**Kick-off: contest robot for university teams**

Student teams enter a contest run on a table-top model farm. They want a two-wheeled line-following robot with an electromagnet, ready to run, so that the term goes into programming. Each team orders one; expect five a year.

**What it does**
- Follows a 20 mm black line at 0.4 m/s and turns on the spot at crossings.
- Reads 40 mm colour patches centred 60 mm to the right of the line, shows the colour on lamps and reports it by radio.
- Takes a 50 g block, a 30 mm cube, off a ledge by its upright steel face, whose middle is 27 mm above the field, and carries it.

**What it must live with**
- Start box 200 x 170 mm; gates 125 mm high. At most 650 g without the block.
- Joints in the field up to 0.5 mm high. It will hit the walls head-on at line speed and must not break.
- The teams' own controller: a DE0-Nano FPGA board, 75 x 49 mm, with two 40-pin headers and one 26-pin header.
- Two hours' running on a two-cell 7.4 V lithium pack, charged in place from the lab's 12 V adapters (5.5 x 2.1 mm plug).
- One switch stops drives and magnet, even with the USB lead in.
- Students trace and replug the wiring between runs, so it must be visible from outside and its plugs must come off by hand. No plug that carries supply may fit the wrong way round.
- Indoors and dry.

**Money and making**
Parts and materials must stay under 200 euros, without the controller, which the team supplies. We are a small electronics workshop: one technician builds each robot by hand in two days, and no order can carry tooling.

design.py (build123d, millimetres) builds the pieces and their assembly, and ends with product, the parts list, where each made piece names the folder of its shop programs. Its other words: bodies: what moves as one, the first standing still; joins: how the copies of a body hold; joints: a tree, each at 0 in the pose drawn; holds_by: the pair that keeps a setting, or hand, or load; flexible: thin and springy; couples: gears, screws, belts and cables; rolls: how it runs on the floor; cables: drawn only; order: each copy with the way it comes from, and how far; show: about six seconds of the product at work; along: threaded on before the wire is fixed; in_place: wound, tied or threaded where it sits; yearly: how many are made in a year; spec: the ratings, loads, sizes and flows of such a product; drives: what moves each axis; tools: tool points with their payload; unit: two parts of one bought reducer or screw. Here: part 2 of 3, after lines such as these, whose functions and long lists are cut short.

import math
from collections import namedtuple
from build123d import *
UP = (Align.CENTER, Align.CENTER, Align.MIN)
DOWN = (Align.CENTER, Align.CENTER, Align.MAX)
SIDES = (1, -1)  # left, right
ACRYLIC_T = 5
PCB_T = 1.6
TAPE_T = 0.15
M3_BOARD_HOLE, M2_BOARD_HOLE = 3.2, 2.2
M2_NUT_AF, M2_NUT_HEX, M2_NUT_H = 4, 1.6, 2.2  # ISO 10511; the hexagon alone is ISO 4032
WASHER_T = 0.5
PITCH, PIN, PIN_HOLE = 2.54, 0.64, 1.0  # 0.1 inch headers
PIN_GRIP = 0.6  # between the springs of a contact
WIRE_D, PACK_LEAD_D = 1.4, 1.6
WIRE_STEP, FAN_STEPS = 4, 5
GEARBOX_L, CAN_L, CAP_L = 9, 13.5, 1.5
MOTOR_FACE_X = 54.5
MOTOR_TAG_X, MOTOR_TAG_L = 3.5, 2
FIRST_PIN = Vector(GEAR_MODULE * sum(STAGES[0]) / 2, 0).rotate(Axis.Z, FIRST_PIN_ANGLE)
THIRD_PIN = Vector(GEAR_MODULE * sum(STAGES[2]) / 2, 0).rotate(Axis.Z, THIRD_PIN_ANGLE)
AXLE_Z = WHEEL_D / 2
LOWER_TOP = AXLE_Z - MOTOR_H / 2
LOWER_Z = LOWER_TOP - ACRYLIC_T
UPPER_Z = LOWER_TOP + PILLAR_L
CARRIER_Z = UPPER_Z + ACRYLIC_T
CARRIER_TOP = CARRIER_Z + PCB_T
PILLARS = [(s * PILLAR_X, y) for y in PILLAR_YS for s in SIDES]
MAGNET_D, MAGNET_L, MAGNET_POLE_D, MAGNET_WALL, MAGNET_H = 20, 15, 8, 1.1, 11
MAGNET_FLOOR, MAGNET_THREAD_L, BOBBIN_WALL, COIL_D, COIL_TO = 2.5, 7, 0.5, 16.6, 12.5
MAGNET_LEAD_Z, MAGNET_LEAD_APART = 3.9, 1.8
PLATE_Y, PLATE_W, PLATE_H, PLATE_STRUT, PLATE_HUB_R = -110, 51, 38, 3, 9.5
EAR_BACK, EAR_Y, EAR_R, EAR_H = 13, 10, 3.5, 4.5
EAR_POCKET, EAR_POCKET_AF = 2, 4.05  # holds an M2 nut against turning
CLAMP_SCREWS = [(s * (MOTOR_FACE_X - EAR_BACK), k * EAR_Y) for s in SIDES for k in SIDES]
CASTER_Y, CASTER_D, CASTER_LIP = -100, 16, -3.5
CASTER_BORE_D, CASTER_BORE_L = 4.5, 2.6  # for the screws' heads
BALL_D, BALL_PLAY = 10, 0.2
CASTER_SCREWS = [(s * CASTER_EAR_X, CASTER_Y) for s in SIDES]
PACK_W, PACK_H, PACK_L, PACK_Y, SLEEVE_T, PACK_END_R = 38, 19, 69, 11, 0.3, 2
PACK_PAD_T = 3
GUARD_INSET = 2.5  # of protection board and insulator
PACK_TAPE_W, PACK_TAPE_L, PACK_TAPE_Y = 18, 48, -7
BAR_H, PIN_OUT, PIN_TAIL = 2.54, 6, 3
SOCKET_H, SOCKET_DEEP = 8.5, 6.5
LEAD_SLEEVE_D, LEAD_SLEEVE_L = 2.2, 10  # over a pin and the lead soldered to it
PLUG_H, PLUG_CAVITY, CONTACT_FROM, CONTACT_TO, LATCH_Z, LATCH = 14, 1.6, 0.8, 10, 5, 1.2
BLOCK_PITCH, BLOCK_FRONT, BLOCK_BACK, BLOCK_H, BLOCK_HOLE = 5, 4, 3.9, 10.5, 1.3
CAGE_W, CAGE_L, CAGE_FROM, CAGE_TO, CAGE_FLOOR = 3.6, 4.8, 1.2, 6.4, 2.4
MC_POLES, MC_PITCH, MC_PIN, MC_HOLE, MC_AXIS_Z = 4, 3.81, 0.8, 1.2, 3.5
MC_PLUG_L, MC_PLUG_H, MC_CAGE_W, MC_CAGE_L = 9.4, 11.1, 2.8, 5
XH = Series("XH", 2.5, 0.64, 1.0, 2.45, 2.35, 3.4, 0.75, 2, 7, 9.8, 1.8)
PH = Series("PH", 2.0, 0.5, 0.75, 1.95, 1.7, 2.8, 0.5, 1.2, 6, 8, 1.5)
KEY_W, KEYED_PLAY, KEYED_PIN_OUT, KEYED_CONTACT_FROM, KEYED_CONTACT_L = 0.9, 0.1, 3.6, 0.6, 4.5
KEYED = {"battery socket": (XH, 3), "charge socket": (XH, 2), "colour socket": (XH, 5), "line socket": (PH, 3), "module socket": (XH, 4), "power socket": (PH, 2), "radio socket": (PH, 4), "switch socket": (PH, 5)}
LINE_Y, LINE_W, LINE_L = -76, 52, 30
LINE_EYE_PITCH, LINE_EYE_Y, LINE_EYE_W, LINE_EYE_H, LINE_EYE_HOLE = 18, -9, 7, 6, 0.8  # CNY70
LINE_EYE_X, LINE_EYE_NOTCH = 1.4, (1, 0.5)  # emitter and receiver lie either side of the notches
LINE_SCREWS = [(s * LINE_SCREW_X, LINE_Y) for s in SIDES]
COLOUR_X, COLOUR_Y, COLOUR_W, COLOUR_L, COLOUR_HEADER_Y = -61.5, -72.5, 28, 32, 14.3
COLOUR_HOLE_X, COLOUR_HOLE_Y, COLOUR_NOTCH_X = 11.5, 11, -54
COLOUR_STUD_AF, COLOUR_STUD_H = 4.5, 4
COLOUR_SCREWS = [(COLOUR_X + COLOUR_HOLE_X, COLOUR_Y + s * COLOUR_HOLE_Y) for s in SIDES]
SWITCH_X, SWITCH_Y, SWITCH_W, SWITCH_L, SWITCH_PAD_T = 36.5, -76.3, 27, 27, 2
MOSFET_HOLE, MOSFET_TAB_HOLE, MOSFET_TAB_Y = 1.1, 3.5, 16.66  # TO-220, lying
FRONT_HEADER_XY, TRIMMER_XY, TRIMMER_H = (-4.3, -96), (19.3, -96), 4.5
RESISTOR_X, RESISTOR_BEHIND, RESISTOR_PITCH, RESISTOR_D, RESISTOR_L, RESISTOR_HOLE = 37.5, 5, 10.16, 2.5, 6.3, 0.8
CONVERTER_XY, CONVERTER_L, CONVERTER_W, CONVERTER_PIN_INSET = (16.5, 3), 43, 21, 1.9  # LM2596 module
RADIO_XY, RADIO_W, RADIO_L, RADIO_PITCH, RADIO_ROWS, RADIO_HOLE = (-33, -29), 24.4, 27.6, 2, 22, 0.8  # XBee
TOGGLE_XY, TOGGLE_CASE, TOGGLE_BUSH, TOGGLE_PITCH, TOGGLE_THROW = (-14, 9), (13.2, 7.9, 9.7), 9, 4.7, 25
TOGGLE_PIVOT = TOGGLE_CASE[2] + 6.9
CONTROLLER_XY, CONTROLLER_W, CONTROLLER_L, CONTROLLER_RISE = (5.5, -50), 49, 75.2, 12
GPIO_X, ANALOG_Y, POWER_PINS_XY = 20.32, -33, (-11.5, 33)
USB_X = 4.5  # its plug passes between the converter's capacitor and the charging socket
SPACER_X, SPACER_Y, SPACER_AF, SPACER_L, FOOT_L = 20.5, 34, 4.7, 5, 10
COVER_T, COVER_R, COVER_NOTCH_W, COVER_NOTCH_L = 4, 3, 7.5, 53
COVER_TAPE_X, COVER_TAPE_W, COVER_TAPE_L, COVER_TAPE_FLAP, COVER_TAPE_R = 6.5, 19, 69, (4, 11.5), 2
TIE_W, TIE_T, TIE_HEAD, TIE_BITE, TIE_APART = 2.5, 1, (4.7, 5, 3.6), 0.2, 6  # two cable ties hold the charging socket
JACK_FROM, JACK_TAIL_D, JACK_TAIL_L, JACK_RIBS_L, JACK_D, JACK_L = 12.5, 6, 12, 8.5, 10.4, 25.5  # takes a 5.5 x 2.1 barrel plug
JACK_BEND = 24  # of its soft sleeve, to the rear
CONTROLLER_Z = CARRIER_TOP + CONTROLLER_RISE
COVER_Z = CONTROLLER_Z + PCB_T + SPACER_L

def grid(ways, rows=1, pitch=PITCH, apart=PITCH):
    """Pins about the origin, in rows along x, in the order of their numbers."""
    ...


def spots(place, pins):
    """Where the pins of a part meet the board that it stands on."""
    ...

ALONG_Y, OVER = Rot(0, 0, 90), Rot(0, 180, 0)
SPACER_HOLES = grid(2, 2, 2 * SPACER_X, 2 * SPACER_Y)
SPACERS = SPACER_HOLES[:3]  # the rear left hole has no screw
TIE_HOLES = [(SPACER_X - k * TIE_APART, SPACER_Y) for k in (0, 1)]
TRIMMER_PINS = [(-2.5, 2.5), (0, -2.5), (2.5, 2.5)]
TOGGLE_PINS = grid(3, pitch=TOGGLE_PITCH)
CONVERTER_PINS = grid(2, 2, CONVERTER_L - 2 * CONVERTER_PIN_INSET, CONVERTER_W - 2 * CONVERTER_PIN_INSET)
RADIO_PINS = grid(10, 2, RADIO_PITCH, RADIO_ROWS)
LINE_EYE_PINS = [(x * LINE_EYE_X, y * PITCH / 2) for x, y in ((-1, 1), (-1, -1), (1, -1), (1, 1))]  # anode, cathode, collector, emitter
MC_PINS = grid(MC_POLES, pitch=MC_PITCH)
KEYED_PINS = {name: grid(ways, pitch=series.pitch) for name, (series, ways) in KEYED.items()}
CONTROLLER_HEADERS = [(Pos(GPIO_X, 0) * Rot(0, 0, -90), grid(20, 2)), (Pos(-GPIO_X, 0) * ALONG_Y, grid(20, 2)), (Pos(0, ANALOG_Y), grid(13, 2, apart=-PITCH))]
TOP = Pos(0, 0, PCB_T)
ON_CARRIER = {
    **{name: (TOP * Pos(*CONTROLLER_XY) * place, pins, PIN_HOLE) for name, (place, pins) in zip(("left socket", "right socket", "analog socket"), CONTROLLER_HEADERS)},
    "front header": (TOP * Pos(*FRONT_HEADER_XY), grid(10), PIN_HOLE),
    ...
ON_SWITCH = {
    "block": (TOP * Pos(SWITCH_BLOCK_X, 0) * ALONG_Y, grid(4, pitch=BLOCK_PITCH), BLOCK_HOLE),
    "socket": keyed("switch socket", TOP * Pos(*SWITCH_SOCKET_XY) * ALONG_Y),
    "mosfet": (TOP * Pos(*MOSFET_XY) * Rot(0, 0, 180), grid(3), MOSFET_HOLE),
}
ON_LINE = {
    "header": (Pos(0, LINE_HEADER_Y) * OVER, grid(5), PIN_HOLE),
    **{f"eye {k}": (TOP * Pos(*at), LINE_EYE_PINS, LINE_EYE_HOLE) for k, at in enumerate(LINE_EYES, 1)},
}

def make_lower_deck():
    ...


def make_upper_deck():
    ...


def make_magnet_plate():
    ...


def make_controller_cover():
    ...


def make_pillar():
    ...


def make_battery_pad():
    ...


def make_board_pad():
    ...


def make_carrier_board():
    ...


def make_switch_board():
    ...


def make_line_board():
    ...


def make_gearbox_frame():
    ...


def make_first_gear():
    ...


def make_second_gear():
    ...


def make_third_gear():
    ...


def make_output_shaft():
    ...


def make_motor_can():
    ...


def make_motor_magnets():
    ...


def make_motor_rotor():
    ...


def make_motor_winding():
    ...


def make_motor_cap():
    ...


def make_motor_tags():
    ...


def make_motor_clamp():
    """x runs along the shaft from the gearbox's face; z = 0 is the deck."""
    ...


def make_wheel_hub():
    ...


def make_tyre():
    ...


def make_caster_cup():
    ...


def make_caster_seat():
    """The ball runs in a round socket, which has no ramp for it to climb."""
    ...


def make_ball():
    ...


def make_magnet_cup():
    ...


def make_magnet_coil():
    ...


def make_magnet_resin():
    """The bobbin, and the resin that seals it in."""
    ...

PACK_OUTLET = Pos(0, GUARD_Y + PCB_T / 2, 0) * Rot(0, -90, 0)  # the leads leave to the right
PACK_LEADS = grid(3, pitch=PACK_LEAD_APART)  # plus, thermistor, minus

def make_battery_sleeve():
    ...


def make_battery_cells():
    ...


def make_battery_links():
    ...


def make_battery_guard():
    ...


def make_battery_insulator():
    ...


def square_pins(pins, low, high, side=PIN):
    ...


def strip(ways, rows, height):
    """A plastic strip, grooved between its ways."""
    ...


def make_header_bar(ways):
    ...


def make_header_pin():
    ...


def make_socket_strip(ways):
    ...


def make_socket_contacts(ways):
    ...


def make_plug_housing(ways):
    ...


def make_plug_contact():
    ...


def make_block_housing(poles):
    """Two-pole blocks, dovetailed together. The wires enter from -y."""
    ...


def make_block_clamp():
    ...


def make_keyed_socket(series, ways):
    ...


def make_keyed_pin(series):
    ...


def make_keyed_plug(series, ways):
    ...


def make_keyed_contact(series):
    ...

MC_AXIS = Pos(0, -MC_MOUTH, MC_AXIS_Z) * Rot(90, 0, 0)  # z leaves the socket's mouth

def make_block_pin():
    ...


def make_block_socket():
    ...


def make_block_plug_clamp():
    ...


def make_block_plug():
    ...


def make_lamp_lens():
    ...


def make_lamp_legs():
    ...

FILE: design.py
def make_resistor_body():
    with BuildPart() as body:
        with Locations((0, 0, RESISTOR_D / 2)):
            Cylinder(RESISTOR_D / 2 - 0.2, RESISTOR_L - 2, rotation=(0, 90, 0))
            with GridLocations(RESISTOR_L - 1.8, 0, 2, 1):
                Cylinder(RESISTOR_D / 2, 1.8, rotation=(0, 90, 0))
        fillet(body.faces().filter_by(Axis.X).sort_by(Axis.X)[::3].edges(), 0.6)
    return body.part


def make_resistor_leads():
    with BuildPart() as leads:
        with BuildLine(Plane.XZ):
            FilletPolyline((RESISTOR_PITCH / 2, -PIN_TAIL), (RESISTOR_PITCH / 2, RESISTOR_D / 2), (RESISTOR_L / 2, RESISTOR_D / 2), radius=0.8)
        with BuildSketch(Plane.XY.offset(-PIN_TAIL)):
            with Locations((RESISTOR_PITCH / 2, 0)):
                Circle(0.3)
        sweep()
        mirror(about=Plane.YZ)
    return leads.part


def make_trimmer_base():
    with BuildPart() as base:
        with BuildSketch(Plane.XY.offset(TRIMMER_H)):
            RectangleRounded(6.5, 6.5, 0.6)
        extrude(amount=2.2)
    return base.part


def make_trimmer_knob():
    with BuildPart() as knob:
        with Locations((0, 0, TRIMMER_H + 2.2)):
            Cylinder(2.9, 2, align=UP)
        with Locations((0, 0, TRIMMER_H + 4.2)):
            Box(4, 0.8, 2, mode=Mode.SUBTRACT)
            Box(0.8, 4, 2, mode=Mode.SUBTRACT)
    return knob.part


def make_trimmer_legs():
    return square_pins(TRIMMER_PINS, -PIN_TAIL, TRIMMER_H)


def make_toggle_case():
    with BuildPart() as case:
        Box(TOGGLE_CASE[0], TOGGLE_CASE[1], TOGGLE_CASE[2] - 0.6, align=UP)
    return case.part


def make_toggle_bush():
    with BuildPart() as bush:
        with Locations((0, 0, TOGGLE_CASE[2])):
            Box(TOGGLE_CASE[0], TOGGLE_CASE[1], 0.6, align=DOWN)
            Cylinder(3, TOGGLE_BUSH, align=UP)
        chamfer(bush.edges().group_by(Axis.Z)[-1], 0.4)
        with Locations((0, 0, TOGGLE_PIVOT - 2.4)):
            Cylinder(2.2, TOGGLE_BUSH, align=UP, mode=Mode.SUBTRACT)
    return bush.part


def make_toggle_lever():
    with BuildPart() as lever:
        with Locations(Location((0, 0, TOGGLE_PIVOT), (0, -TOGGLE_THROW / 2, 0))):
            Sphere(2.15)
            Cone(1, 1.3, 11, align=UP)
            with Locations((0, 0, 11)):
                Sphere(1.3)
    return lever.part


def make_toggle_pins():
    return square_pins(TOGGLE_PINS, -PIN_TAIL, 0, 0.85)


def make_mosfet_body():
    with BuildPart() as body:
        with Locations((0, 3.8, 1.3)):
            Box(10, 9.2, 3.2, align=(Align.CENTER, Align.MIN, Align.MIN))
    return body.part


def make_mosfet_frame():
    with BuildPart() as frame:
        with Locations((0, 3.8, 0)):
            Box(10, 15.6, 1.3, align=(Align.CENTER, Align.MIN, Align.MIN))
        with Locations((0, MOSFET_TAB_Y)):
            Hole(MOSFET_TAB_HOLE / 2)
        with Locations(*grid(3)):
            with Locations((0, 0, 2.8)):
                Box(0.8, 0.6, 2.8 + PIN_TAIL, align=DOWN)
                Box(0.8, 3.8, 0.5, align=(Align.CENTER, Align.MIN, Align.MAX))
    return frame.part


def make_line_eye_body():
    with BuildPart() as body:
        Box(LINE_EYE_W, LINE_EYE_W, LINE_EYE_H, align=UP)
        with GridLocations(0, LINE_EYE_W - LINE_EYE_NOTCH[1], 1, 2):
            Box(*LINE_EYE_NOTCH, LINE_EYE_H, align=UP, mode=Mode.SUBTRACT)
        with Locations(*[(s * LINE_EYE_X, 0, LINE_EYE_H) for s in SIDES]):  # emitter at -x; receiver at +x, the side that bears the marking
            Cylinder(1.25, 0.6, align=DOWN, mode=Mode.SUBTRACT)
    return body.part


def make_line_eye_leads():
    return square_pins(LINE_EYE_PINS, -PIN_TAIL, 0, 0.5)


# Bought: modules

CONVERTER_TOP = BAR_H + PCB_T


def make_converter_board():
    with BuildPart() as board:
        with Locations((0, 0, BAR_H)):
            Box(CONVERTER_L, CONVERTER_W, PCB_T, align=UP)
        with Locations(*CONVERTER_PINS):
            Box(PIN, PIN, CONVERTER_TOP, align=UP, mode=Mode.SUBTRACT)
    return board.part


CONVERTER_CAPACITORS = grid(2, pitch=CONVERTER_L - 9)


def make_converter_parts():
    with BuildPart() as parts:
        with Locations(*CONVERTER_PINS):
            Box(PITCH, PITCH, BAR_H, align=UP)
            Box(PIN, PIN, BAR_H, align=UP, mode=Mode.SUBTRACT)
        with Locations((0, 0, CONVERTER_TOP)):
            with Locations((6, -3.5)):  # coil
                Box(12, 12, 7, align=UP)
            with Locations((-7, -2)):  # regulator
                Box(10, 9, 4.5, align=UP)
            with Locations(*CONVERTER_CAPACITORS):
                Box(8.3, 8.3, 0.8, align=UP)
    return parts.part


def make_converter_capacitors():
    with BuildPart() as capacitors:
        with Locations(*[(x, y, CONVERTER_TOP + 0.8) for x, y in CONVERTER_CAPACITORS]):
            Cylinder(4, 9.5, align=UP)
        fillet(capacitors.edges().filter_by(GeomType.CIRCLE), 0.5)
        with Locations(*[(x, y, CONVERTER_TOP + 2.8) for x, y in CONVERTER_CAPACITORS]):
            Torus(4.2, 0.6, mode=Mode.SUBTRACT)
    return capacitors.part


def make_converter_trimmer():
    with BuildPart() as trimmer:
        with Locations((4.5, 7, CONVERTER_TOP)):
            Box(9.5, 4.8, 10, align=UP)
            with Locations((2, 0, 10)):
                Cylinder(1.1, 1.5, align=UP)
    return trimmer.part


def make_converter_pins():
    return square_pins(CONVERTER_PINS, -PIN_TAIL, CONVERTER_TOP + PIN_TAIL)


def make_radio_board():
    with BuildPart() as board:
        with BuildSketch(Plane.XY.offset(2)) as plan:
            with Locations((-2.5, 0)):
                Rectangle(RADIO_L, RADIO_W)
            chamfer(plan.vertices().group_by(Axis.X)[0], 6)
        extrude(amount=0.8)
        with GridLocations(0, RADIO_ROWS, 1, 2):
            Box(10 * RADIO_PITCH, RADIO_PITCH, 2, align=UP)
    return board.part


def make_radio_metal():
    with BuildPart() as metal:
        add(square_pins(RADIO_PINS, -PIN_TAIL, 0, 0.5))
        with Locations((0, 0, 2.8)):  # screening can
            Box(17, 16, 2, align=UP)
    return metal.part


def make_colour_board():
    with BuildPart() as board:
        with BuildSketch():
            RectangleRounded(COLOUR_W, COLOUR_L, 1.5)
            with GridLocations(2 * COLOUR_HOLE_X, 2 * COLOUR_HOLE_Y, 2, 2):
                Circle(M2_BOARD_HOLE / 2, mode=Mode.SUBTRACT)
            with Locations(*grid(4, 2, PITCH, 2 * COLOUR_HEADER_Y)):
                Circle(PIN_HOLE / 2, mode=Mode.SUBTRACT)
        extrude(amount=PCB_T)
        Cylinder(4.5, 6, align=DOWN)  # hood round the sensor
        with Locations((0, 0, -1.5)):
            Cylinder(3.7, 6, align=DOWN, mode=Mode.SUBTRACT)
    return board.part


def make_colour_lamps():
    with BuildPart() as lamps:
        with GridLocations(9, 14, 2, 2):
            Cylinder(2.5, 8.6, align=DOWN)
        fillet(lamps.edges().group_by(Axis.Z)[0], 2.4)
    return lamps.part


def make_colour_studs():
    """White nylon studs in the module's two outer holes."""
    with BuildPart() as studs:
        with BuildSketch(Plane.XY.offset(PCB_T)):
            with Locations(*[(-COLOUR_HOLE_X, s * COLOUR_HOLE_Y) for s in SIDES]):
                RegularPolygon(COLOUR_STUD_AF / 2, 6, major_radius=False, rotation=30)
        extrude(amount=COLOUR_STUD_H)
        chamfer(studs.edges().group_by(Axis.Z)[-1], 0.4)
        with Locations(*[(-COLOUR_HOLE_X, s * COLOUR_HOLE_Y) for s in SIDES]):
            Cylinder(M2_BOARD_HOLE / 2, PCB_T, align=UP)
    return studs.part


POWER_PINS = spots(Pos(*POWER_PINS_XY), grid(2))
CONTROLLER_PINS = [spots(place, pins) for place, pins in CONTROLLER_HEADERS]
PIN_FOOT = SOCKET_H - SOCKET_DEEP - CONTROLLER_RISE
CONTROLLER_PIN_TOP = PCB_T + BAR_H + PIN_OUT


def make_controller_board():
    with BuildPart() as board:
        with BuildSketch():
            RectangleRounded(CONTROLLER_W, CONTROLLER_L, COVER_R)
            with Locations(*SPACER_HOLES):
                Circle(M3_BOARD_HOLE / 2, mode=Mode.SUBTRACT)
            with Locations(*sum(CONTROLLER_PINS, POWER_PINS)):
                Circle(PIN_HOLE / 2, mode=Mode.SUBTRACT)
        extrude(amount=PCB_T)
    return board.part


def make_controller_parts():
    long_bar, short_bar, power_bar = strip(20, 2, BAR_H), strip(13, 2, BAR_H), strip(2, 1, BAR_H)
    with BuildPart() as parts:
        with Locations(*[TOP * place for place, _ in CONTROLLER_HEADERS[:2]]):
            add(long_bar)
        with Locations((0, ANALOG_Y, -BAR_H)):
            add(short_bar)
        with Locations((*POWER_PINS_XY, PCB_T)):
            add(power_bar)
        with Locations(*sum(CONTROLLER_PINS, POWER_PINS)):
            Box(PIN, PIN, 10, mode=Mode.SUBTRACT)
        with Locations(TOP):
            Box(17, 17, 1.6, align=UP)  # FPGA
            with Locations((0, -20)):  # DIP switch
                Box(11, 6, 2.5, align=UP)
            with Locations((8, 18), (8, 25)):  # push buttons
                Box(5, 4, 2.5, align=UP)
        with Locations((0, 18, 0)):  # memory
            Box(22, 10, 1.1, align=DOWN)
    return parts.part


def make_controller_pins():
    left, right, analog = CONTROLLER_PINS
    with BuildPart() as metal:
        add(square_pins(left, PIN_FOOT, PCB_T + BAR_H + 0.6))
        add(square_pins(right, PIN_FOOT, CONTROLLER_PIN_TOP))
        add(square_pins(analog, PIN_FOOT, PCB_T + 1.5))
        add(square_pins(POWER_PINS, -1, CONTROLLER_PIN_TOP))
        with Locations((USB_X, CONTROLLER_L / 2, PCB_T)):  # mini USB socket
            Box(7.7, 9, 3.9, align=(Align.CENTER, Align.MAX, Align.MIN))
            with Locations((0, 0, 0.4)):
                Box(6.9, 7, 3.1, align=(Align.CENTER, Align.MAX, Align.MIN), mode=Mode.SUBTRACT)
    return metal.part


def hexagon_spacer(length):
    with BuildPart() as spacer:
        Cylinder(0.59 * SPACER_AF, length, align=UP)
        chamfer(spacer.edges().filter_by(GeomType.CIRCLE), 0.4)
        with BuildSketch():
            RegularPolygon(SPACER_AF / 2, 6, major_radius=False, rotation=30)
        extrude(amount=length, mode=Mode.INTERSECT)
    return spacer.part


def make_cover_spacer():
    with BuildPart() as spacer:
        add(hexagon_spacer(SPACER_L))
        Hole(M3_BOARD_HOLE / 2)
    return spacer.part


def make_controller_foot():
    with BuildPart() as foot:
        add(hexagon_spacer(FOOT_L))
        Hole(1.5)
    return foot.part


# Bought: charging socket, along z from the end of its sleeve

JACK_BORE_FROM, JACK_WAY_R, JACK_LEADS = JACK_L - 10, 1.9, grid(2, pitch=1.7)
JACK_HEAD = Pos(0, 0, JACK_TAIL_L) * Rot(0, JACK_BEND, 0) * Rot(-3, 0, 0)


def make_jack_moulding():
    tail, r = JACK_TAIL_D / 2, JACK_D / 2
    with BuildPart() as head:
        with BuildSketch(Plane.XZ):
            Polygon((0, 0), (tail - 0.2, 0), (tail + 0.8, JACK_RIBS_L - 1), (r - 0.4, JACK_RIBS_L + 1), (r, JACK_L - 0.8), (r - 0.8, JACK_L), (3.3, JACK_L), (3.3, JACK_BORE_FROM), (0, JACK_BORE_FROM), align=None)
            with Locations(*[(tail + 0.27 * k + 0.2, 2 + 2 * k) for k in range(3)], *[(r + 0.05 * k, JACK_RIBS_L + 4 + 2.5 * k) for k in range(4)]):  # ribs
                Circle(0.45, mode=Mode.SUBTRACT)
        revolve(axis=Axis.Z)
    with BuildPart() as jack:
        Cylinder(tail, JACK_TAIL_L + 1.5, align=UP)
        with Locations(JACK_HEAD):
            add(head.part)
            Cylinder(JACK_WAY_R - 0.1, JACK_L, align=UP, mode=Mode.SUBTRACT)
        Cylinder(JACK_WAY_R, JACK_TAIL_L + 1, align=UP, mode=Mode.SUBTRACT)
    return jack.part


def make_jack_contacts():
    with BuildPart() as contacts:
        with Locations(JACK_HEAD * Pos(0, 0, JACK_BORE_FROM)):
            Cylinder(3.3, JACK_L - JACK_BORE_FROM, align=UP)
            Cylinder(2.85, JACK_L - JACK_BORE_FROM, align=UP, mode=Mode.SUBTRACT)
            Cylinder(1, 8.5, align=UP)
            with Locations(*JACK_LEADS):
                Box(0.8, 1.4, JACK_BORE_FROM, align=DOWN)
    return contacts.part


# Bought: tape, sleeves and cable ties


def make_cover_tape():
    """Lies on the cover and hangs over its front."""
    front, half = -CONTROLLER_L / 2, COVER_TAPE_W / 2
    with BuildPart() as tape:
        with Locations((0, front)):
            Box(COVER_TAPE_W, COVER_TAPE_L, TAPE_T, align=(Align.CENTER, Align.MIN, Align.MIN))
        with BuildSketch(Plane.XZ.offset(-front)) as flap:
            Polygon((-half, -COVER_TAPE_FLAP[0]), (half, -COVER_TAPE_FLAP[1]), (half, TAPE_T), (-half, TAPE_T), align=None)
            fillet(flap.vertices().sort_by(Axis.Y)[:2], COVER_TAPE_R)
        extrude(amount=TAPE_T)
    return tape.part


def make_cable_tie():
    """Runs through a hole of the cover and round the charging socket's sleeve behind it. The origin is the top of the hole; the head hangs below."""
    r, strap = JACK_TAIL_D / 2, math.sqrt(M3_BOARD_HOLE**2 - TIE_W**2) / 2
    sleeve = CONTROLLER_L / 2 - SPACER_Y + r
    over, under = (sleeve, -TIE_BITE), Vector(0, TIE_BITE - r).rotate(Axis.Z, -15) + (sleeve, -r)
    with BuildSketch() as held:
        with BuildLine():
            Polyline(under, (strap, -COVER_T), (strap, 0), (sleeve - r / 2, 0), over)
            ThreePointArc(over, (sleeve + r - TIE_BITE, -r), under)
        make_face()
    with BuildPart() as tie:
        with BuildSketch(Plane.YZ):
            offset(held.sketch, amount=TIE_T)
            add(held.sketch, mode=Mode.SUBTRACT)
        extrude(amount=TIE_W / 2, both=True)
        with Locations((0, sleeve, -JACK_TAIL_D)):
            Box(*TIE_HEAD, align=DOWN)
    return tie.part


def make_lead_sleeve():
    """Shrunk over a pin and the lead soldered to its tip."""
    with BuildPart() as sleeve:
        Cylinder(LEAD_SLEEVE_D / 2, LEAD_SLEEVE_L, align=UP)
        Box(PIN, PIN_GRIP, PIN_OUT, align=UP, mode=Mode.SUBTRACT)
        with Locations((0, 0, PIN_OUT)):
            Cylinder(PLUG_CAVITY / 2, LEAD_SLEEVE_L, align=UP, mode=Mode.SUBTRACT)
    return sleeve.part


def make_pin_tape():
    """Folded on itself over the converter's output pin."""
    with BuildPart() as tape:
        with BuildSketch(Plane.XZ):
            Polygon((-2.5, 0), (3, 0.5), (6, 3.5), (1, 3), (0, 5.5), (-2, 4.5), align=None)
        extrude(amount=2 * TAPE_T)
    return tape.part


def make_battery_tape():
    with BuildPart() as tape:
        Box(PACK_TAPE_W, PACK_TAPE_L, 2 * TAPE_T, align=UP)
    return tape.part


# Bought: fasteners


def make_pan_screw(length):
    """ISO 7045 M2."""
    with BuildPart() as screw:
        Cylinder(2, 1.6, align=UP)
        fillet(screw.edges().group_by(Axis.Z)[-1], 0.9)
        Cylinder(1, length, align=DOWN)
        chamfer(screw.edges().group_by(Axis.Z)[0], 0.24)
        with Locations((0, 0, 1.6)):
            Box(2, 0.4, 1.6, mode=Mode.SUBTRACT)
            Box(0.4, 2, 1.6, mode=Mode.SUBTRACT)
    return screw.part


def make_button_screw(length):
    """ISO 7380 M3."""
    with BuildPart() as screw:
        with BuildSketch(Plane.XZ):
            with BuildLine():
                Polyline((1.2, 1.65), (0, 1.65), (0, -length), (1.15, -length), (1.5, 0.35 - length), (1.5, 0), (2.85, 0), (2.85, 0.25))
                RadiusArc((2.85, 0.25), (1.2, 1.65), -3)
            make_face()
        revolve(axis=Axis.Z)
        with BuildSketch(Plane.XY.offset(1.65)):
            RegularPolygon(1, 6, major_radius=False)
        extrude(amount=-1.05, mode=Mode.SUBTRACT)
    return screw.part


def make_nut():
    with BuildPart() as nut:
        with BuildSketch():
            RegularPolygon(M2_NUT_AF / 2, 6, major_radius=False)
        extrude(amount=M2_NUT_HEX)
        with Locations((0, 0, M2_NUT_HEX)):  # collar round the nylon ring
            Cone(1.9, 1.6, M2_NUT_H - M2_NUT_HEX, align=UP)
        Hole(1)
    return nut.part


def make_clamp_nut():
    with BuildPart() as nut:
        with BuildSketch():
            RegularPolygon(M2_NUT_AF / 2, 6, major_radius=False)
            Circle(1, mode=Mode.SUBTRACT)
        extrude(amount=M2_NUT_HEX)
    return nut.part


def make_washer(bore=3.2, outside=7):
    """ISO 7089, and DIN 137 pressed flat."""
    with BuildPart() as washer:
        Cylinder(outside / 2, WASHER_T, align=UP)
        Hole(bore / 2)
    return washer.part


# Places in the robot

MOTORS = [Rot(0, 0, turn) * Location(Plane((MOTOR_FACE_X, 0, AXLE_Z), x_dir=(0, 1, 0), z_dir=(1, 0, 0))) for turn in (0, 180)]
CLAMPS = [Rot(0, 0, turn) * Pos(MOTOR_FACE_X, 0, LOWER_TOP) for turn in (0, 180)]
CASTER = Pos(0, CASTER_Y, BALL_D / 2)
MAGNET = Pos(0, PLATE_Y, LOWER_TOP + MAGNET_H) * Rot(90, 0, 0)
PACK = Pos(0, PACK_Y, LOWER_TOP + PACK_PAD_T + PACK_H / 2)
COLOUR = Pos(COLOUR_X, COLOUR_Y, LOWER_TOP)
CARRIER = Pos(0, 0, CARRIER_Z)
SWITCH = Pos(SWITCH_X, SWITCH_Y, LOWER_TOP + SWITCH_PAD_T)
LINE = Pos(0, LINE_Y, LOWER_Z) * OVER
CONTROLLER = Pos(*CONTROLLER_XY, CONTROLLER_Z)
COVER_TOP = Pos(*CONTROLLER_XY, COVER_Z + COVER_T)
JACK = COVER_TOP * Pos(JACK_FROM, (CONTROLLER_L + JACK_TAIL_D) / 2, -JACK_TAIL_D / 2) * Rot(0, 90, 0) * ALONG_Y
AT = {
    **{name: CARRIER * place for name, (place, _, _) in ON_CARRIER.items()},
    **{f"switch {name}": SWITCH * place for name, (place, _, _) in ON_SWITCH.items()},
    **{f"sensor {name}": LINE * place for name, (place, _, _) in ON_LINE.items()},
    "module socket": COLOUR * TOP * Pos(0, -COLOUR_HEADER_Y) * Rot(0, 0, 180),
    "colour rear": COLOUR * TOP * Pos(0, COLOUR_HEADER_Y),
    "gpio inner": CONTROLLER * TOP * Pos(PITCH / 2 - GPIO_X, 0) * ALONG_Y,
    "gpio outer": CONTROLLER * TOP * Pos(-PITCH / 2 - GPIO_X, 0) * ALONG_Y,
    "controller power": CONTROLLER * TOP * Pos(*POWER_PINS_XY),
}
HEADERS = {2: ["magnet header"], 4: ["colour rear"], 5: ["sensor header"], 10: ["front header"]}
PLUGS = {  # jumper plugs, for signals only, by their ways: the header, and how many pitches from its middle
    3: [("front header", 3.5), ("sensor header", -1)],
    4: [("gpio inner", 1)],
}
# Leads with supply or its ground, soldered to a header's pins: how many wires, and how many pitches from its middle
SOLDERED_ENDS = {"magnet header": (2, 0), "controller power": (2, 0), "sensor header": (2, 1.5), "front header": (3, -3.5), "colour rear": (4, 0), "gpio outer": (4, 3)}


def plug_at(header, off):
    return AT[header] * Pos(off * PITCH, 0, BAR_H)


# Each contact: what it sits in, and its place
HEADER_PINS = [(f"Header {ways}-{k}", AT[name] * Pos(*at)) for ways, names in HEADERS.items() for k, name in enumerate(names, 1) for at in grid(ways)]
PLUG_CONTACTS = [(f"Jumper plug {ways}-{k}", plug_at(*on) * Pos(*at)) for ways, places in PLUGS.items() for k, on in enumerate(places, 1) for at in grid(ways)]
BLOCK_CLAMPS = [("Terminal block 4-1", AT["switch block"] * Pos(*at)) for at in grid(4, pitch=BLOCK_PITCH)]
MC_POLE_PLACES = [AT["motor block"] * Pos(*at) for at in MC_PINS]
LEAD_SLEEVES = [(name, plug_at(name, off) * Pos(*at)) for name, (ways, off) in SOLDERED_ENDS.items() for at in grid(ways)]
KEYED_WAYS = {series: [(name, AT[name] * Pos(*at)) for name, pins in KEYED_PINS.items() if KEYED[name][0] == series for at in pins] for series in (XH, PH)}


# Wiring. A port is a pair of points: where a wire ends on metal, and where it comes into the open.


def ports(place, pins, end, mouth):
    return [[(place * Pos(x, y, z)).position for z in (end, mouth)] for x, y in pins]


def plug_ports(ways, header, off=0):
    return ports(plug_at(header, off), grid(ways), CONTACT_TO, PLUG_H)


def block_ports(name, poles):
    return ports(AT[name] * Pos(0, 0, CAGE_FLOOR + WIRE_D / 2) * Rot(90, 0, 0), grid(poles, pitch=BLOCK_PITCH), 0, BLOCK_FRONT)


def soldered_ports(header):
    ways, off = SOLDERED_ENDS[header]
    return ports(plug_at(header, off), grid(ways), PIN_OUT, PLUG_H)


def keyed_ports(name, straight=0):
    """The wires stay straight up to the plug's top, or up to the height straight if that is more."""
    series = KEYED[name][0]
    return ports(AT[name], KEYED_PINS[name], series.floor + KEYED_CONTACT_FROM + KEYED_CONTACT_L, max(series.plugged, straight))


def motor_ports(place):
    tip = -GEARBOX_L - CAN_L - CAP_L - MOTOR_TAG_L
    return ports(place * Pos(0, 0, tip + 0.7) * Rot(-90, 0, 0), grid(2, pitch=2 * MOTOR_TAG_X), 0.7, 3)


def smooth_line(start, way, end):
    """Places and headings at short steps along a smooth line from a port, through the points of the way, into a port."""
    line = Edge.make_spline([start[1], *map(Vector, way), end[1]], [(start[1] - start[0]).normalized(), (end[0] - end[1]).normalized()], scale=False)
    steps = round(line.length / WIRE_STEP)
    return [(line.position_at(i / steps), line.tangent_at(i / steps)) for i in range(steps + 1)]


def cable(colour, start, points, end, d):
    leave, enter = (start[1] - start[0]).normalized(), (end[0] - end[1]).normalized()
    headings = [leave, leave, *[(b - a).normalized() for a, b in zip(points, points[2:])], enter, enter]
    through = [["frame", [round(v, 2) for v in p], [round(v, 3) for v in h]] for p, h in zip([start[0], *points, end[0]], headings)]
    return {"d": d, "finish": f"{WIRE_COLOURS[colour]} plastic", "through": through}


def wire(colour, start, way, end):
    return cable(colour, start, [at for at, _ in smooth_line(start, way, end)], end, WIRE_D)


def loom(colours, starts, way, ends, d=WIRE_D, roll=0):
    """Wires side by side; they twist smoothly from one row of ports to the other, slowest at the ends, and fan out before each. Half way they roll over further by roll."""
    first, last = ([sum(points, Vector()) / len(side) for points in zip(*side)] for side in (starts, ends))
    across, frames = starts[-1][1] - starts[0][1], []
    for at, heading in smooth_line(first, way, last):
        across = (across - heading * across.dot(heading)).normalized()
        frames.append((at, heading, across))
    twist, steps = across.get_signed_angle(ends[-1][1] - ends[0][1], heading), len(frames) - 1
    lines = [[] for _ in colours]
    for i, (at, heading, across) in enumerate(frames):
        apart = d + sum(((side[1][1] - side[0][1]).length - d) * (1 + math.cos(math.pi * min(n / FAN_STEPS, 1))) / 2 for side, n in ((starts, i), (ends, steps - i)))
        across = across.rotate(Axis((0, 0, 0), heading), twist * (i / steps) ** 2 * (3 - 2 * i / steps) + roll * math.sin(math.pi * i / steps))
        for k, line in enumerate(lines):
            line.append(at + across * (k - (len(colours) - 1) / 2) * apart)
    return [cable(*each, d) for each in zip(colours, starts, lines, ends)]


WIRE_COLOURS = {"orange": "#e8832e", "red": "#c8283a", "brown": "#7a4a38", "yellow": "#e6d23c", "ochre": "#c29a1e", "green": "#12a070", "blue": "#1656c0",
                "purple": "#86609e", "grey": "#8e9094", "white": "#f0f0f0", "black": "#1a1a1a"}
COIL_PORTS = ports(MAGNET * Pos(0, 0, MAGNET_LEAD_Z) * Rot(0, 90, 0) * ALONG_Y, grid(2, pitch=MAGNET_LEAD_APART), COIL_D / 2, MAGNET_D / 2)
PACK_PORTS = ports(PACK * PACK_OUTLET, PACK_LEADS, PACK_W / 2 - GUARD_INSET - 0.5, PACK_W / 2)
MC_PORTS = ports(AT["motor block"] * MC_AXIS, MC_PINS, MC_CAGE_L / 2, MC_PLUG_L)


if __name__ == "__main__":
    pillar, clamp, hub, tyre, nut = make_pillar(), make_motor_clamp(), make_wheel_hub(), make_tyre(), make_nut()
    gearbox, can, magnets, cap, tags = make_gearbox_frame(), make_motor_can(), make_motor_magnets(), make_motor_cap(), make_motor_tags()
    rotor, winding, shaft = make_motor_rotor(), make_motor_winding(), make_output_shaft()
    first_gear, second_gear, third_gear = make_first_gear(), make_second_gear(), make_third_gear()
    bars, pin = {ways: make_header_bar(ways) for ways in HEADERS}, make_header_pin()
    housings, contact, sleeve = {ways: make_plug_housing(ways) for ways in PLUGS}, make_plug_contact(), make_lead_sleeve()
    long_socket, long_contacts = make_socket_strip(20), make_socket_contacts(20)
    block_clamp, block_pin, block_plug_clamp = make_block_clamp(), make_block_pin(), make_block_plug_clamp()
    keyed_pins, keyed_contacts = ({series: make(series) for series in KEYED_WAYS} for make in (make_keyed_pin, make_keyed_contact))
    lens, legs, resistor, resistor_leads = make_lamp_lens(), make_lamp_legs(), make_resistor_body(), make_resistor_leads()
    eye, eye_leads, spacer, foot = make_line_eye_body(), make_line_eye_leads(), make_cover_spacer(), make_controller_foot()
    m3x16, m3x12, m2x12, m2x10 = make_button_screw(16), make_button_screw(12), make_pan_screw(12), make_pan_screw(10)
    washer, wave_washer, clamp_washer, clamp_nut, tie = make_washer(), make_washer(), make_washer(2.2, 5), make_clamp_nut(), make_cable_tie()
    assembly = Compound(children=[
        Pos(0, 0, LOWER_Z) * make_lower_deck(),  # Lower deck-1
        Pos(0, 0, UPPER_Z) * make_upper_deck(),  # Upper deck-1
        *[Pos(x, y, LOWER_TOP) * pillar for x, y in PILLARS],  # Pillar
        *[Pos(x, y, z) * wave_washer for z in (LOWER_Z - WASHER_T, CARRIER_TOP) for x, y in PILLARS],  # Wave washer
        *[Pos(x, y, LOWER_Z - WASHER_T) * OVER * m3x12 for x, y in PILLARS],  # Short screw
        *[Pos(x, y, CARRIER_TOP + WASHER_T) * m3x16 for x, y in PILLARS],  # Long screw
        Pos(0, PLATE_Y + ACRYLIC_T, LOWER_TOP) * Rot(90, 0, 0) * make_magnet_plate(),  # Magnet plate-1
        MAGNET * make_magnet_cup(),  # Electromagnet cup-1
        MAGNET * make_magnet_coil(),  # Electromagnet coil-1
        MAGNET * make_magnet_resin(),  # Electromagnet resin-1
        MAGNET * Pos(0, 0, -ACRYLIC_T) * OVER * washer,  # Washer-1
        MAGNET * Pos(0, 0, -ACRYLIC_T - WASHER_T) * OVER * wave_washer,  # Wave washer-9
        MAGNET * Pos(0, 0, -ACRYLIC_T - 2 * WASHER_T) * OVER * m3x12,  # Short screw-5
        *[place * gearbox for place in MOTORS],  # Gearbox frame
        *[place * can for place in MOTORS],  # Motor can
        *[place * magnets for place in MOTORS],  # Motor magnets
        *[place * cap for place in MOTORS],  # Motor cap
        *[place * tags for place in MOTORS],  # Motor tags
        *[place * rotor for place in MOTORS],  # Motor rotor
        *[place * winding for place in MOTORS],  # Motor winding

        *[place * Pos(FIRST_PIN) * first_gear for place in MOTORS],  # First gear
        *[place * second_gear for place in MOTORS],  # Second gear
        *[place * Pos(THIRD_PIN) * third_gear for place in MOTORS],  # Third gear
        *[place * shaft for place in MOTORS],  # Output shaft
        *[place * hub for place in MOTORS],  # Wheel hub
        *[place * tyre for place in MOTORS],  # Tyre
        *[place * clamp for place in CLAMPS],  # Motor clamp
        *[Pos(x, y, LOWER_TOP + EAR_H - EAR_POCKET) * clamp_nut for x, y in CLAMP_SCREWS],  # Clamp nut
        *[Pos(x, y, LOWER_Z - WASHER_T) * clamp_washer for x, y in CLAMP_SCREWS],  # Small wave washer
        *[Pos(x, y, LOWER_Z - WASHER_T) * OVER * m2x10 for x, y in CLAMP_SCREWS],  # Small screw
        CASTER * make_caster_cup(),  # Caster cup-1
        CASTER * make_caster_seat(),  # Caster seat-1
        CASTER * make_ball(),  # Ball-1
        *[Pos(x, y, BALL_D / 2 + CASTER_BORE_L) * OVER * m2x12 for x, y in CASTER_SCREWS],  # Caster screw
        *[Pos(x, y, LOWER_TOP) * nut for x, y in CASTER_SCREWS],  # Nut
        Pos(0, PACK_Y, LOWER_TOP) * make_battery_pad(),  # Battery pad-1
        PACK * make_battery_sleeve(),  # Battery sleeve-1
        PACK * make_battery_cells(),  # Battery cells-1
        PACK * make_battery_links(),  # Battery links-1
        PACK * make_battery_guard(),  # Battery protection board-1
        PACK * make_battery_insulator(),  # Battery insulator-1
        PACK * Pos(0, PACK_TAPE_Y, PACK_H / 2) * make_battery_tape(),  # Battery tape-1
        LINE * make_line_board(),  # Line sensor board-1
        *[AT[f"sensor eye {k}"] * eye for k in (1, 2, 3)],  # Reflective sensor
        *[AT[f"sensor eye {k}"] * eye_leads for k in (1, 2, 3)],  # Reflective sensor leads
        *[Pos(x, y, LOWER_Z - PCB_T) * OVER * m2x10 for x, y in LINE_SCREWS],  # Small screw
        *[Pos(x, y, LOWER_TOP) * nut for x, y in LINE_SCREWS],  # Nut
        COLOUR * make_colour_board(),  # Colour sensor board-1
        COLOUR * make_colour_lamps(),  # Colour sensor lamps-1
        COLOUR * make_colour_studs(),  # Colour sensor studs-1
        *[Pos(x, y, LOWER_Z) * OVER * m2x10 for x, y in COLOUR_SCREWS],  # Small screw
        *[Pos(x, y, LOWER_TOP + PCB_T) * nut for x, y in COLOUR_SCREWS],  # Nut
        Pos(SWITCH_X, SWITCH_Y, LOWER_TOP) * make_board_pad(),  # Board pad-1
        SWITCH * make_switch_board(),  # Magnet switch board-1
        AT["switch mosfet"] * make_mosfet_body(),  # MOSFET-1
        AT["switch mosfet"] * make_mosfet_frame(),  # MOSFET leads-1
        CARRIER * make_carrier_board(),  # Carrier board-1
        AT["switch block"] * make_block_housing(4),  # Terminal block 4-1
        *[place * block_clamp for _, place in BLOCK_CLAMPS],  # Terminal clamp
        AT["motor block"] * make_block_socket(),  # Motor socket-1
        *[place * block_pin for place in MC_POLE_PLACES],  # Motor socket pin
        AT["motor block"] * make_block_plug(),  # Motor plug-1
        *[place * block_plug_clamp for place in MC_POLE_PLACES],  # Motor plug clamp
        AT["battery socket"] * make_keyed_socket(*KEYED["battery socket"]),  # Keyed battery socket-1
        AT["charge socket"] * make_keyed_socket(*KEYED["charge socket"]),  # Keyed charge socket-1
        AT["colour socket"] * make_keyed_socket(*KEYED["colour socket"]),  # Keyed colour socket-1
        AT["line socket"] * make_keyed_socket(*KEYED["line socket"]),  # Keyed line socket-1
        AT["module socket"] * make_keyed_socket(*KEYED["module socket"]),  # Keyed module socket-1
        AT["power socket"] * make_keyed_socket(*KEYED["power socket"]),  # Keyed power socket-1
        AT["radio socket"] * make_keyed_socket(*KEYED["radio socket"]),  # Keyed radio socket-1
        AT["switch socket"] * make_keyed_socket(*KEYED["switch socket"]),  # Keyed switch socket-1
        *[place * keyed_pins[XH] for _, place in KEYED_WAYS[XH]],  # XH pin
        *[place * keyed_pins[PH] for _, place in KEYED_WAYS[PH]],  # PH pin
        AT["battery socket"] * make_keyed_plug(*KEYED["battery socket"]),  # Keyed battery plug-1
        AT["charge socket"] * make_keyed_plug(*KEYED["charge socket"]),  # Keyed charge plug-1
        AT["colour socket"] * make_keyed_plug(*KEYED["colour socket"]),  # Keyed colour plug-1
        AT["line socket"] * make_keyed_plug(*KEYED["line socket"]),  # Keyed line plug-1
        AT["module socket"] * make_keyed_plug(*KEYED["module socket"]),  # Keyed module plug-1
        AT["power socket"] * make_keyed_plug(*KEYED["power socket"]),  # Keyed power plug-1
        AT["radio socket"] * make_keyed_plug(*KEYED["radio socket"]),  # Keyed radio plug-1
        AT["switch socket"] * make_keyed_plug(*KEYED["switch socket"]),  # Keyed switch plug-1
        *[place * keyed_contacts[XH] for _, place in KEYED_WAYS[XH]],  # XH contact
        *[place * keyed_contacts[PH] for _, place in KEYED_WAYS[PH]],  # PH contact
        *[AT[name] * long_socket for name in ("left socket", "right socket")],  # Socket 40
        *[AT[name] * long_contacts for name in ("left socket", "right socket")],  # Socket contacts 40
        AT["analog socket"] * make_socket_strip(13),  # Socket 26-1
        AT["analog socket"] * make_socket_contacts(13),  # Socket contacts 26-1
        *[AT[name] * bars[2] for name in HEADERS[2]],  # Header 2
        *[AT[name] * bars[4] for name in HEADERS[4]],  # Header 4
        *[AT[name] * bars[5] for name in HEADERS[5]],  # Header 5
        *[AT[name] * bars[10] for name in HEADERS[10]],  # Header 10
        *[place * pin for _, place in HEADER_PINS],  # Header pin
        *[AT[f"lamp {k}"] * lens for k in (1, 2, 3)],  # LED
        *[AT[f"lamp {k}"] * legs for k in (1, 2, 3)],  # LED legs
        *[AT[f"resistor {k}"] * resistor for k in (1, 2, 3)],  # Resistor
        *[AT[f"resistor {k}"] * resistor_leads for k in (1, 2, 3)],  # Resistor leads
        AT["trimmer"] * make_trimmer_base(),  # Trimmer-1
        AT["trimmer"] * make_trimmer_knob(),  # Trimmer knob-1
        AT["trimmer"] * make_trimmer_legs(),  # Trimmer legs-1
        AT["toggle"] * make_toggle_case(),  # Toggle switch-1
        AT["toggle"] * make_toggle_bush(),  # Toggle bush-1
        AT["toggle"] * make_toggle_lever(),  # Toggle lever-1
        AT["toggle"] * make_toggle_pins(),  # Toggle pins-1
        AT["converter"] * make_converter_board(),  # Converter board-1
        AT["converter"] * make_converter_parts(),  # Converter parts-1
        AT["converter"] * make_converter_capacitors(),  # Converter capacitors-1
        AT["converter"] * make_converter_trimmer(),  # Converter trimmer-1
        AT["converter"] * make_converter_pins(),  # Converter pins-1
        AT["converter"] * Pos(*CONVERTER_PINS[-1]) * Pos(0, -PIN / 2, CONVERTER_TOP + 1) * make_pin_tape(),  # Pin tape-1
        AT["radio"] * make_radio_board(),  # Radio board-1
        AT["radio"] * make_radio_metal(),  # Radio pins-1
        CONTROLLER * make_controller_board(),  # Controller board-1
        CONTROLLER * make_controller_parts(),  # Controller parts-1
        CONTROLLER * make_controller_pins(),  # Controller pins-1
        *[CONTROLLER * Pos(x, y, -FOOT_L) * foot for x, y in SPACERS],  # Controller foot
        *[CONTROLLER * Pos(x, y, PCB_T) * spacer for x, y in SPACERS],  # Cover spacer
        Pos(*CONTROLLER_XY, COVER_Z) * make_controller_cover(),  # Controller cover-1
        *[COVER_TOP * Pos(x, y) * m3x16 for x, y in SPACERS],  # Long screw
        COVER_TOP * Pos(COVER_TAPE_X, 0) * make_cover_tape(),  # Cover tape-1
        *[COVER_TOP * Pos(x, y) * tie for x, y in TIE_HOLES],  # Cable tie
        JACK * make_jack_moulding(),  # Charging socket-1
        JACK * make_jack_contacts(),  # Charging socket contacts-1
        *[place * sleeve for _, place in LEAD_SLEEVES],  # Lead sleeve
        *[plug_at(*on) * housings[3] for on in PLUGS[3]],  # Jumper plug 3
        *[plug_at(*on) * housings[4] for on in PLUGS[4]],  # Jumper plug 4
        *[place * contact for _, place in PLUG_CONTACTS],  # Plug contact
    ])


def copies(name, numbers):
    return [f"{name}-{k}" for k in numbers]


def unit(sold_as, parts):
    """The pieces of one bought unit; each has its material, finish and grams."""
    return {name: {"bought": sold_as, "material": material, "finish": finish, "grams": grams} for name, (material, finish, grams) in parts.items()}


def put(names, way=(0, 0, 1), travel=20):
    return {"put": [names] if isinstance(names, str) else names, "from": list(way), "travel": travel}


def thread(male, start, end):
    return {"male": male, "d": 3, "pitch": 0.5, "from": [0, 0, start], "to": [0, 0, end]}


BLACK, GREEN, BLUE = "#17181a plastic", "#12b060 plastic", "#0f5cc8 plastic"
BELOW, AHEAD, BEHIND = (0, 0, -1), (0, -1, 0), (0, 1, 0)
GEARMOTOR = unit("micro metal gear motor N20 with 70:1 gearbox, 6 V, 310 rpm, 0.7 A and 0.075 N m stalled", {
    "Gearbox frame": ("brass", "brass", 2.3), "Motor can": ("steel", "zinc steel", 2.4), "Motor magnets": ("ferrite", "dark grey plastic", 1), "Motor cap": ("PA6", BLACK, 0.2),
    "Motor tags": ("phosphor bronze", "tin", 0.05), "Motor rotor": ("steel", "steel", 2.1), "Motor winding": ("copper", "copper", 0.28), "First gear": ("steel", "steel", 0.15),
    "Second gear": ("steel", "steel", 0.15), "Third gear": ("steel", "steel", 0.2), "Output shaft": ("steel", "steel", 0.85)})
WHEEL = unit("wheel 43 x 19 for N20 motors, block-tread tyre on a moulded hub with a 3 mm D bore", {"Wheel hub": ("ABS", "white plastic", 4.5), "Tyre": ("rubber", "#232625 rubber", 14)})
BALL_CASTER = unit("mini ball caster, 10 mm steel ball in a 16 mm moulded cup with two ears", {
    "Caster cup": ("PA6", "white plastic", 1.5), "Caster seat": ("acetal (POM)", "white plastic", 0.5), "Ball": ("steel", "steel", 4.1)})
ELECTROMAGNET = unit("holding electromagnet P20/15, 5 V 0.22 A, 25 N", {
    "Electromagnet cup": ("steel", "nickel plated", 15), "Electromagnet coil": ("copper", "copper", 7), "Electromagnet resin": ("epoxy", "#2e2c2a plastic", 1)})
ELECTROMAGNET["Electromagnet cup"]["threads"] = [thread(False, 0, MAGNET_THREAD_L)]
BATTERY = unit("lithium-ion battery pack 2S 18650, 7.4 V 2200 mAh, with protection board and 10 k thermistor", {
    "Battery sleeve": ("PVC", BLUE, 3), "Battery cells": ("steel", "nickel plated", 89), "Battery links": ("nickel", "nickel plated", 0.5),
    "Battery protection board": ("FR4", "green plastic", 2), "Battery insulator": ("paper", "dark green paint", 0.5)})
COLOUR_SENSOR = unit("colour sensor module TCS3200, 5 V 60 mA", {
    "Colour sensor board": ("FR4", BLACK, 3.5), "Colour sensor lamps": ("epoxy", "white plastic", 1), "Colour sensor studs": ("PA6", "#d8dcd4 plastic", 0.15)})
# The maker fits the long pins under the two side headers himself; they count with the board
FPGA = unit("FPGA board DE0-Nano, 5 V 0.3 A, with stacking headers", {
    "Controller board": ("FR4", "#66703a plastic", 15), "Controller parts": ("PBT", BLACK, 10), "Controller pins": ("brass", "tin", 8)})
CONVERTER = unit("step-down converter module LM2596, set to 5 V, 2 A", {
    "Converter board": ("FR4", "#3c4c58 plastic", 3), "Converter parts": ("ferrite", BLACK, 5.5), "Converter capacitors": ("aluminium", "aluminium", 1.6),
    "Converter trimmer": ("PBT", BLUE, 0.7), "Converter pins": ("brass", "tin", 0.12)})
RADIO = unit("serial radio module XBee S2C, 3.3 V 45 mA", {"Radio board": ("FR4", "#14345c plastic", 2), "Radio pins": ("brass", "tin", 1)})
TOGGLE = unit("toggle switch SPDT on-on, 3 A, for boards", {
    "Toggle switch": ("thermoset plastic", BLACK, 1.2), "Toggle bush": ("brass", "nickel plated", 1.8), "Toggle lever": ("brass", "chrome", 0.9), "Toggle pins": ("brass", "tin", 0.05)})
TRIMMER = unit("trimmer RM-065, 10 k", {"Trimmer": ("PBT", BLUE, 0.15), "Trimmer knob": ("PA6", "white plastic", 0.07), "Trimmer legs": ("brass", "tin", 0.08)})
CHARGER = unit("DC barrel socket 5.5 x 2.1, moulded on a lead, 2 A", {"Charging socket": ("PVC", "#1c2228 plastic", 2.5), "Charging socket contacts": ("brass", "nickel plated", 1.2)})
PIN_HEADERS = unit("pin header strip, 2.54 mm pitch, 3 A, broken to length", {**{f"Header {n}": ("PBT", BLACK, 0.02 * n) for n in HEADERS}, "Header pin": ("brass", "tin", 0.04)})
JUMPER_PLUGS = unit("jumper plug, 2.54 mm pitch, crimped, 3 A", {**{f"Jumper plug {n}": ("PBT", "#26282a plastic", 0.08 * n) for n in PLUGS}, "Plug contact": ("phosphor bronze", "tin", 0.06)})
TERMINAL_BLOCK = unit("screw terminal block MX126, 5 mm pitch, 10 A", {"Terminal block 4": ("PA6", GREEN, 1.2), "Terminal clamp": ("brass, tinned", "tin", 0.6)})
MOTOR_SOCKET = unit("pluggable terminal block, socket MC 1,5/4-G-3,81, 8 A", {"Motor socket": ("PA6", GREEN, 0.7), "Motor socket pin": ("brass, tinned", "tin", 0.07)})
MOTOR_PLUG = unit("pluggable terminal block, plug MC 1,5/4-ST-3,81, 8 A", {"Motor plug": ("PA6", GREEN, 1.2), "Motor plug clamp": ("brass, tinned", "tin", 0.45)})


def keyed_pieces(series, amps, pin_grams):
    """The sockets and plugs of one series, with their pins and contacts."""
    ways = {name.split()[0]: n for name, (kind, n) in KEYED.items() if kind == series}
    sold_as = f"JST {series.name}, {series.pitch:g} mm pitch, {amps} A"
    return {**unit(f"keyed board header {sold_as}", {**{f"Keyed {name} socket": ("PA6", "white plastic", 0.06 * n) for name, n in ways.items()}, f"{series.name} pin": ("brass", "tin", pin_grams)}),
            **unit(f"keyed crimp plug {sold_as}", {**{f"Keyed {name} plug": ("PA6", "white plastic", 0.05 * n) for name, n in ways.items()}, f"{series.name} contact": ("phosphor bronze", "tin", 0.05)})}


HEADER_COPY = {name: f"Header {ways}-{k}" for ways, names in HEADERS.items() for k, name in enumerate(names, 1)}
PLUGGED_ON = {f"Jumper plug {ways}-{k}": name for ways, places in PLUGS.items() for k, (name, _) in enumerate(places, 1)}


def one(parts, k=1):
    return [f"{name}-{k}" for name in parts]


def filled(housing):
    """A header, plug or terminal block, as a list of one housing and the list of its contacts."""
    kinds = {"Header pin": HEADER_PINS, "Plug contact": PLUG_CONTACTS, "Terminal clamp": BLOCK_CLAMPS}
    return [housing], [f"{kind}-{k}" for kind, contacts in kinds.items() for k, (owner, _) in enumerate(contacts, 1) if owner == housing]


def keyed_half(name, half, metal):
    """The socket with its pins, or the plug with its contacts, as filled() gives them."""
    series = KEYED[name][0]
    return [f"Keyed {name.split()[0]} {half}-1"], [f"{series.name} {metal}-{k}" for k, (owner, _) in enumerate(KEYED_WAYS[series], 1) if owner == name]


def leaded(parts, k=1):
    """A part whose last piece is its leads."""
    return one(parts, k)[:-1], one(parts, k)[-1:]


def pin_under(contact):
    return next((f"Header pin-{k}" for k, (_, place) in enumerate(HEADER_PINS, 1) if (place.position - contact.position).length < BAR_H + 0.1), "Controller pins-1")


def plug_on(*headers):
    jumpers = [filled(plug) for plug, name in PLUGGED_ON.items() if name in headers]
    return [put(housing + contacts, travel=8) for housing, contacts in jumpers + [keyed_half(name, "plug", "contact") for name in headers if name in KEYED]]


def sleeves_on(*headers):
    return put([f"Lead sleeve-{k}" for k, (name, _) in enumerate(LEAD_SLEEVES, 1) if name in headers], travel=8)


def soldering(board):
    return [put(body + leads, (0, 0, side), 10) for (body, leads), side in SOLDERED[board]]


POLES = range(1, MC_POLES + 1)

# What is soldered into each board, and the side that it comes from
SOLDERED = {
    "Carrier board-1": [
        *[(leaded(("Resistor", "Resistor leads"), k), 1) for k in (1, 2, 3)],
        *[(leaded((f"Socket {n}", f"Socket contacts {n}"), k), 1) for n, k in ((40, 1), (40, 2), (26, 1))],
        *[(filled(HEADER_COPY[name]), 1) for name in ON_CARRIER if name in HEADER_COPY],
        *[(keyed_half(name, "socket", "pin"), 1) for name in ON_CARRIER if name in KEYED],
        *[(leaded(parts), 1) for parts in (TRIMMER, RADIO, CONVERTER, TOGGLE)],
        *[(leaded(("LED", "LED legs"), k), 1) for k in (1, 2, 3)],
        ((["Motor socket-1"], copies("Motor socket pin", POLES)), -1)],
    "Magnet switch board-1": [(leaded(("MOSFET", "MOSFET leads")), 1), (keyed_half("switch socket", "socket", "pin"), 1), (filled("Terminal block 4-1"), 1)],
    "Line sensor board-1": [*[(leaded(("Reflective sensor", "Reflective sensor leads"), k), -1) for k in (1, 2, 3)], (filled(HEADER_COPY["sensor header"]), 1)],
    "Colour sensor board-1": [(keyed_half("module socket", "socket", "pin"), 1), (filled(HEADER_COPY["colour rear"]), 1)],
}

HANDS = ("left", "right")
TRAIN = [("wheel", "Output shaft", Vector()), ("third gear", "Third gear", THIRD_PIN), ("second gear", "Second gear", Vector()), ("first gear", "First gear", FIRST_PIN), ("rotor", "Motor rotor", Vector())]

product = {
    "name": "Two-wheeled acrylic line-following robot with electromagnet",
    "yearly": 5,
    "pieces": {
        "Lower deck": {"folder": "lower_deck", "material": "acrylic", "finish": "clear"},
        "Upper deck": {"folder": "upper_deck", "material": "acrylic", "finish": "clear"},
        "Magnet plate": {"folder": "magnet_plate", "material": "acrylic", "finish": "clear"},
        "Controller cover": {"folder": "controller_cover", "material": "acrylic", "finish": "clear"},
        "Pillar": {"folder": "pillar", "material": "acetal (POM)", "finish": "#202020 plastic"},
        "Battery pad": {"folder": "battery_pad", "material": "foam", "finish": "#e4e4e0 foam"},
        "Board pad": {"folder": "board_pad", "material": "foam", "finish": "#f4f4f4 foam"},
        "Carrier board": {"folder": "carrier_board", "material": "FR4", "finish": "#8a4e34 plastic"},
        "Magnet switch board": {"folder": "switch_board", "material": "FR4", "finish": "#b8b8b0 plastic"},
        "Line sensor board": {"folder": "line_board", "material": "FR4", "finish": BLACK},
        **GEARMOTOR, **ELECTROMAGNET, **BATTERY, **COLOUR_SENSOR, **FPGA, **CONVERTER, **RADIO, **TOGGLE, **TRIMMER, **CHARGER, **PIN_HEADERS, **JUMPER_PLUGS,
        **TERMINAL_BLOCK, **MOTOR_SOCKET, **MOTOR_PLUG, **keyed_pieces(XH, 3, 0.03), **keyed_pieces(PH, 2, 0.016), **WHEEL, **BALL_CASTER,
        **unit("moulded bracket for N20 motors, long pattern, for two M2 screws and nuts", {"Motor clamp": ("ABS", "white plastic", 1.5)}),
        **unit("RGB LED 5 mm, common cathode, 20 mA", {"LED": ("epoxy", "clear", 0.2), "LED legs": ("steel, tinned", "tin", 0.1)}),
        **unit("resistor 68 ohm 0.25 W", {"Resistor": ("ceramic", "#dcc0a0 paint", 0.15), "Resistor leads": ("copper, tinned", "tin", 0.03)}),
        **unit("MOSFET IRLZ44N, TO-220, 55 V", {"MOSFET": ("epoxy", BLACK, 0.5), "MOSFET leads": ("copper, tinned", "tin", 1.5)}),
        **unit("reflective sensor CNY70", {"Reflective sensor": ("PC", BLACK, 0.5), "Reflective sensor leads": ("steel, tinned", "tin", 0.02)}),
        **{name: piece for n in (26, 40) for name, piece in unit(f"socket strip, 2 rows of {n // 2}, 2.54 mm pitch, 3 A", {
            f"Socket {n}": ("PBT", BLACK, 0.06 * n), f"Socket contacts {n}": ("phosphor bronze", "tin", 0.017 * n)}).items()},
        "Cover tape": {"bought": "PVC insulating tape 19 mm", "material": "PVC", "finish": "#14181e plastic", "grams": 0.4, "flexible": True},
        "Cable tie": {"bought": "cable tie 2.5 x 100, nylon, 80 N", "material": "pa66", "finish": BLACK, "grams": 0.15, "flexible": True},
        "Pin tape": {"bought": "PVC insulating tape 10 mm, a folded scrap", "material": "PVC", "finish": "#14181e plastic", "grams": 0.01, "flexible": True},
        "Lead sleeve": {"bought": "heat-shrink sleeve 2.4 mm, PVC, cut to 10 mm", "material": "PVC", "finish": BLACK, "grams": 0.04},
        "Battery tape": {"bought": "cloth tape 18 mm", "material": "fabric", "finish": "#8c887c fabric", "grams": 0.2},
        "Cover spacer": {"bought": "hexagon spacer 5 long with a plain 3.2 bore, 4.7 across flats, brass", "material": "brass", "finish": "brass", "grams": 0.45},
        "Controller foot": {"bought": "hexagon standoff M3 x 10, female-female, 4.7 across flats, brass", "material": "brass", "finish": "brass", "grams": 1.1, "threads": [thread(False, FOOT_L, 0)]},
        "Long screw": {"bought": "ISO7380 M3x16", "finish": "zinc steel"},
        "Short screw": {"bought": "ISO7380 M3x12", "finish": "zinc steel"},
        "Small screw": {"bought": "ISO7045 M2x10"},
        "Caster screw": {"bought": "ISO7045 M2x12"},
        "Clamp nut": {"bought": "ISO4032 M2"},
        "Nut": {"bought": "ISO10511 M2"},
        "Washer": {"bought": "ISO7089 M3"},
        "Wave washer": {"bought": "DIN137 M3", "finish": "zinc steel"},
        "Small wave washer": {"bought": "DIN137 M2"},
    },
    "bodies": {
        "frame": [],
        **{f"{hand} {body}": [f"{piece}-{k}"] for k, hand in enumerate(HANDS, 1) for body, piece, _ in TRAIN},
        **{f"{hand} wheel": one(("Output shaft", *WHEEL), k) for k, hand in enumerate(HANDS, 1)},
        **{f"{hand} rotor": one(("Motor rotor", "Motor winding"), k) for k, hand in enumerate(HANDS, 1)},
        "ball": ["Ball-1"],
        "lever": ["Toggle lever-1"],
    },
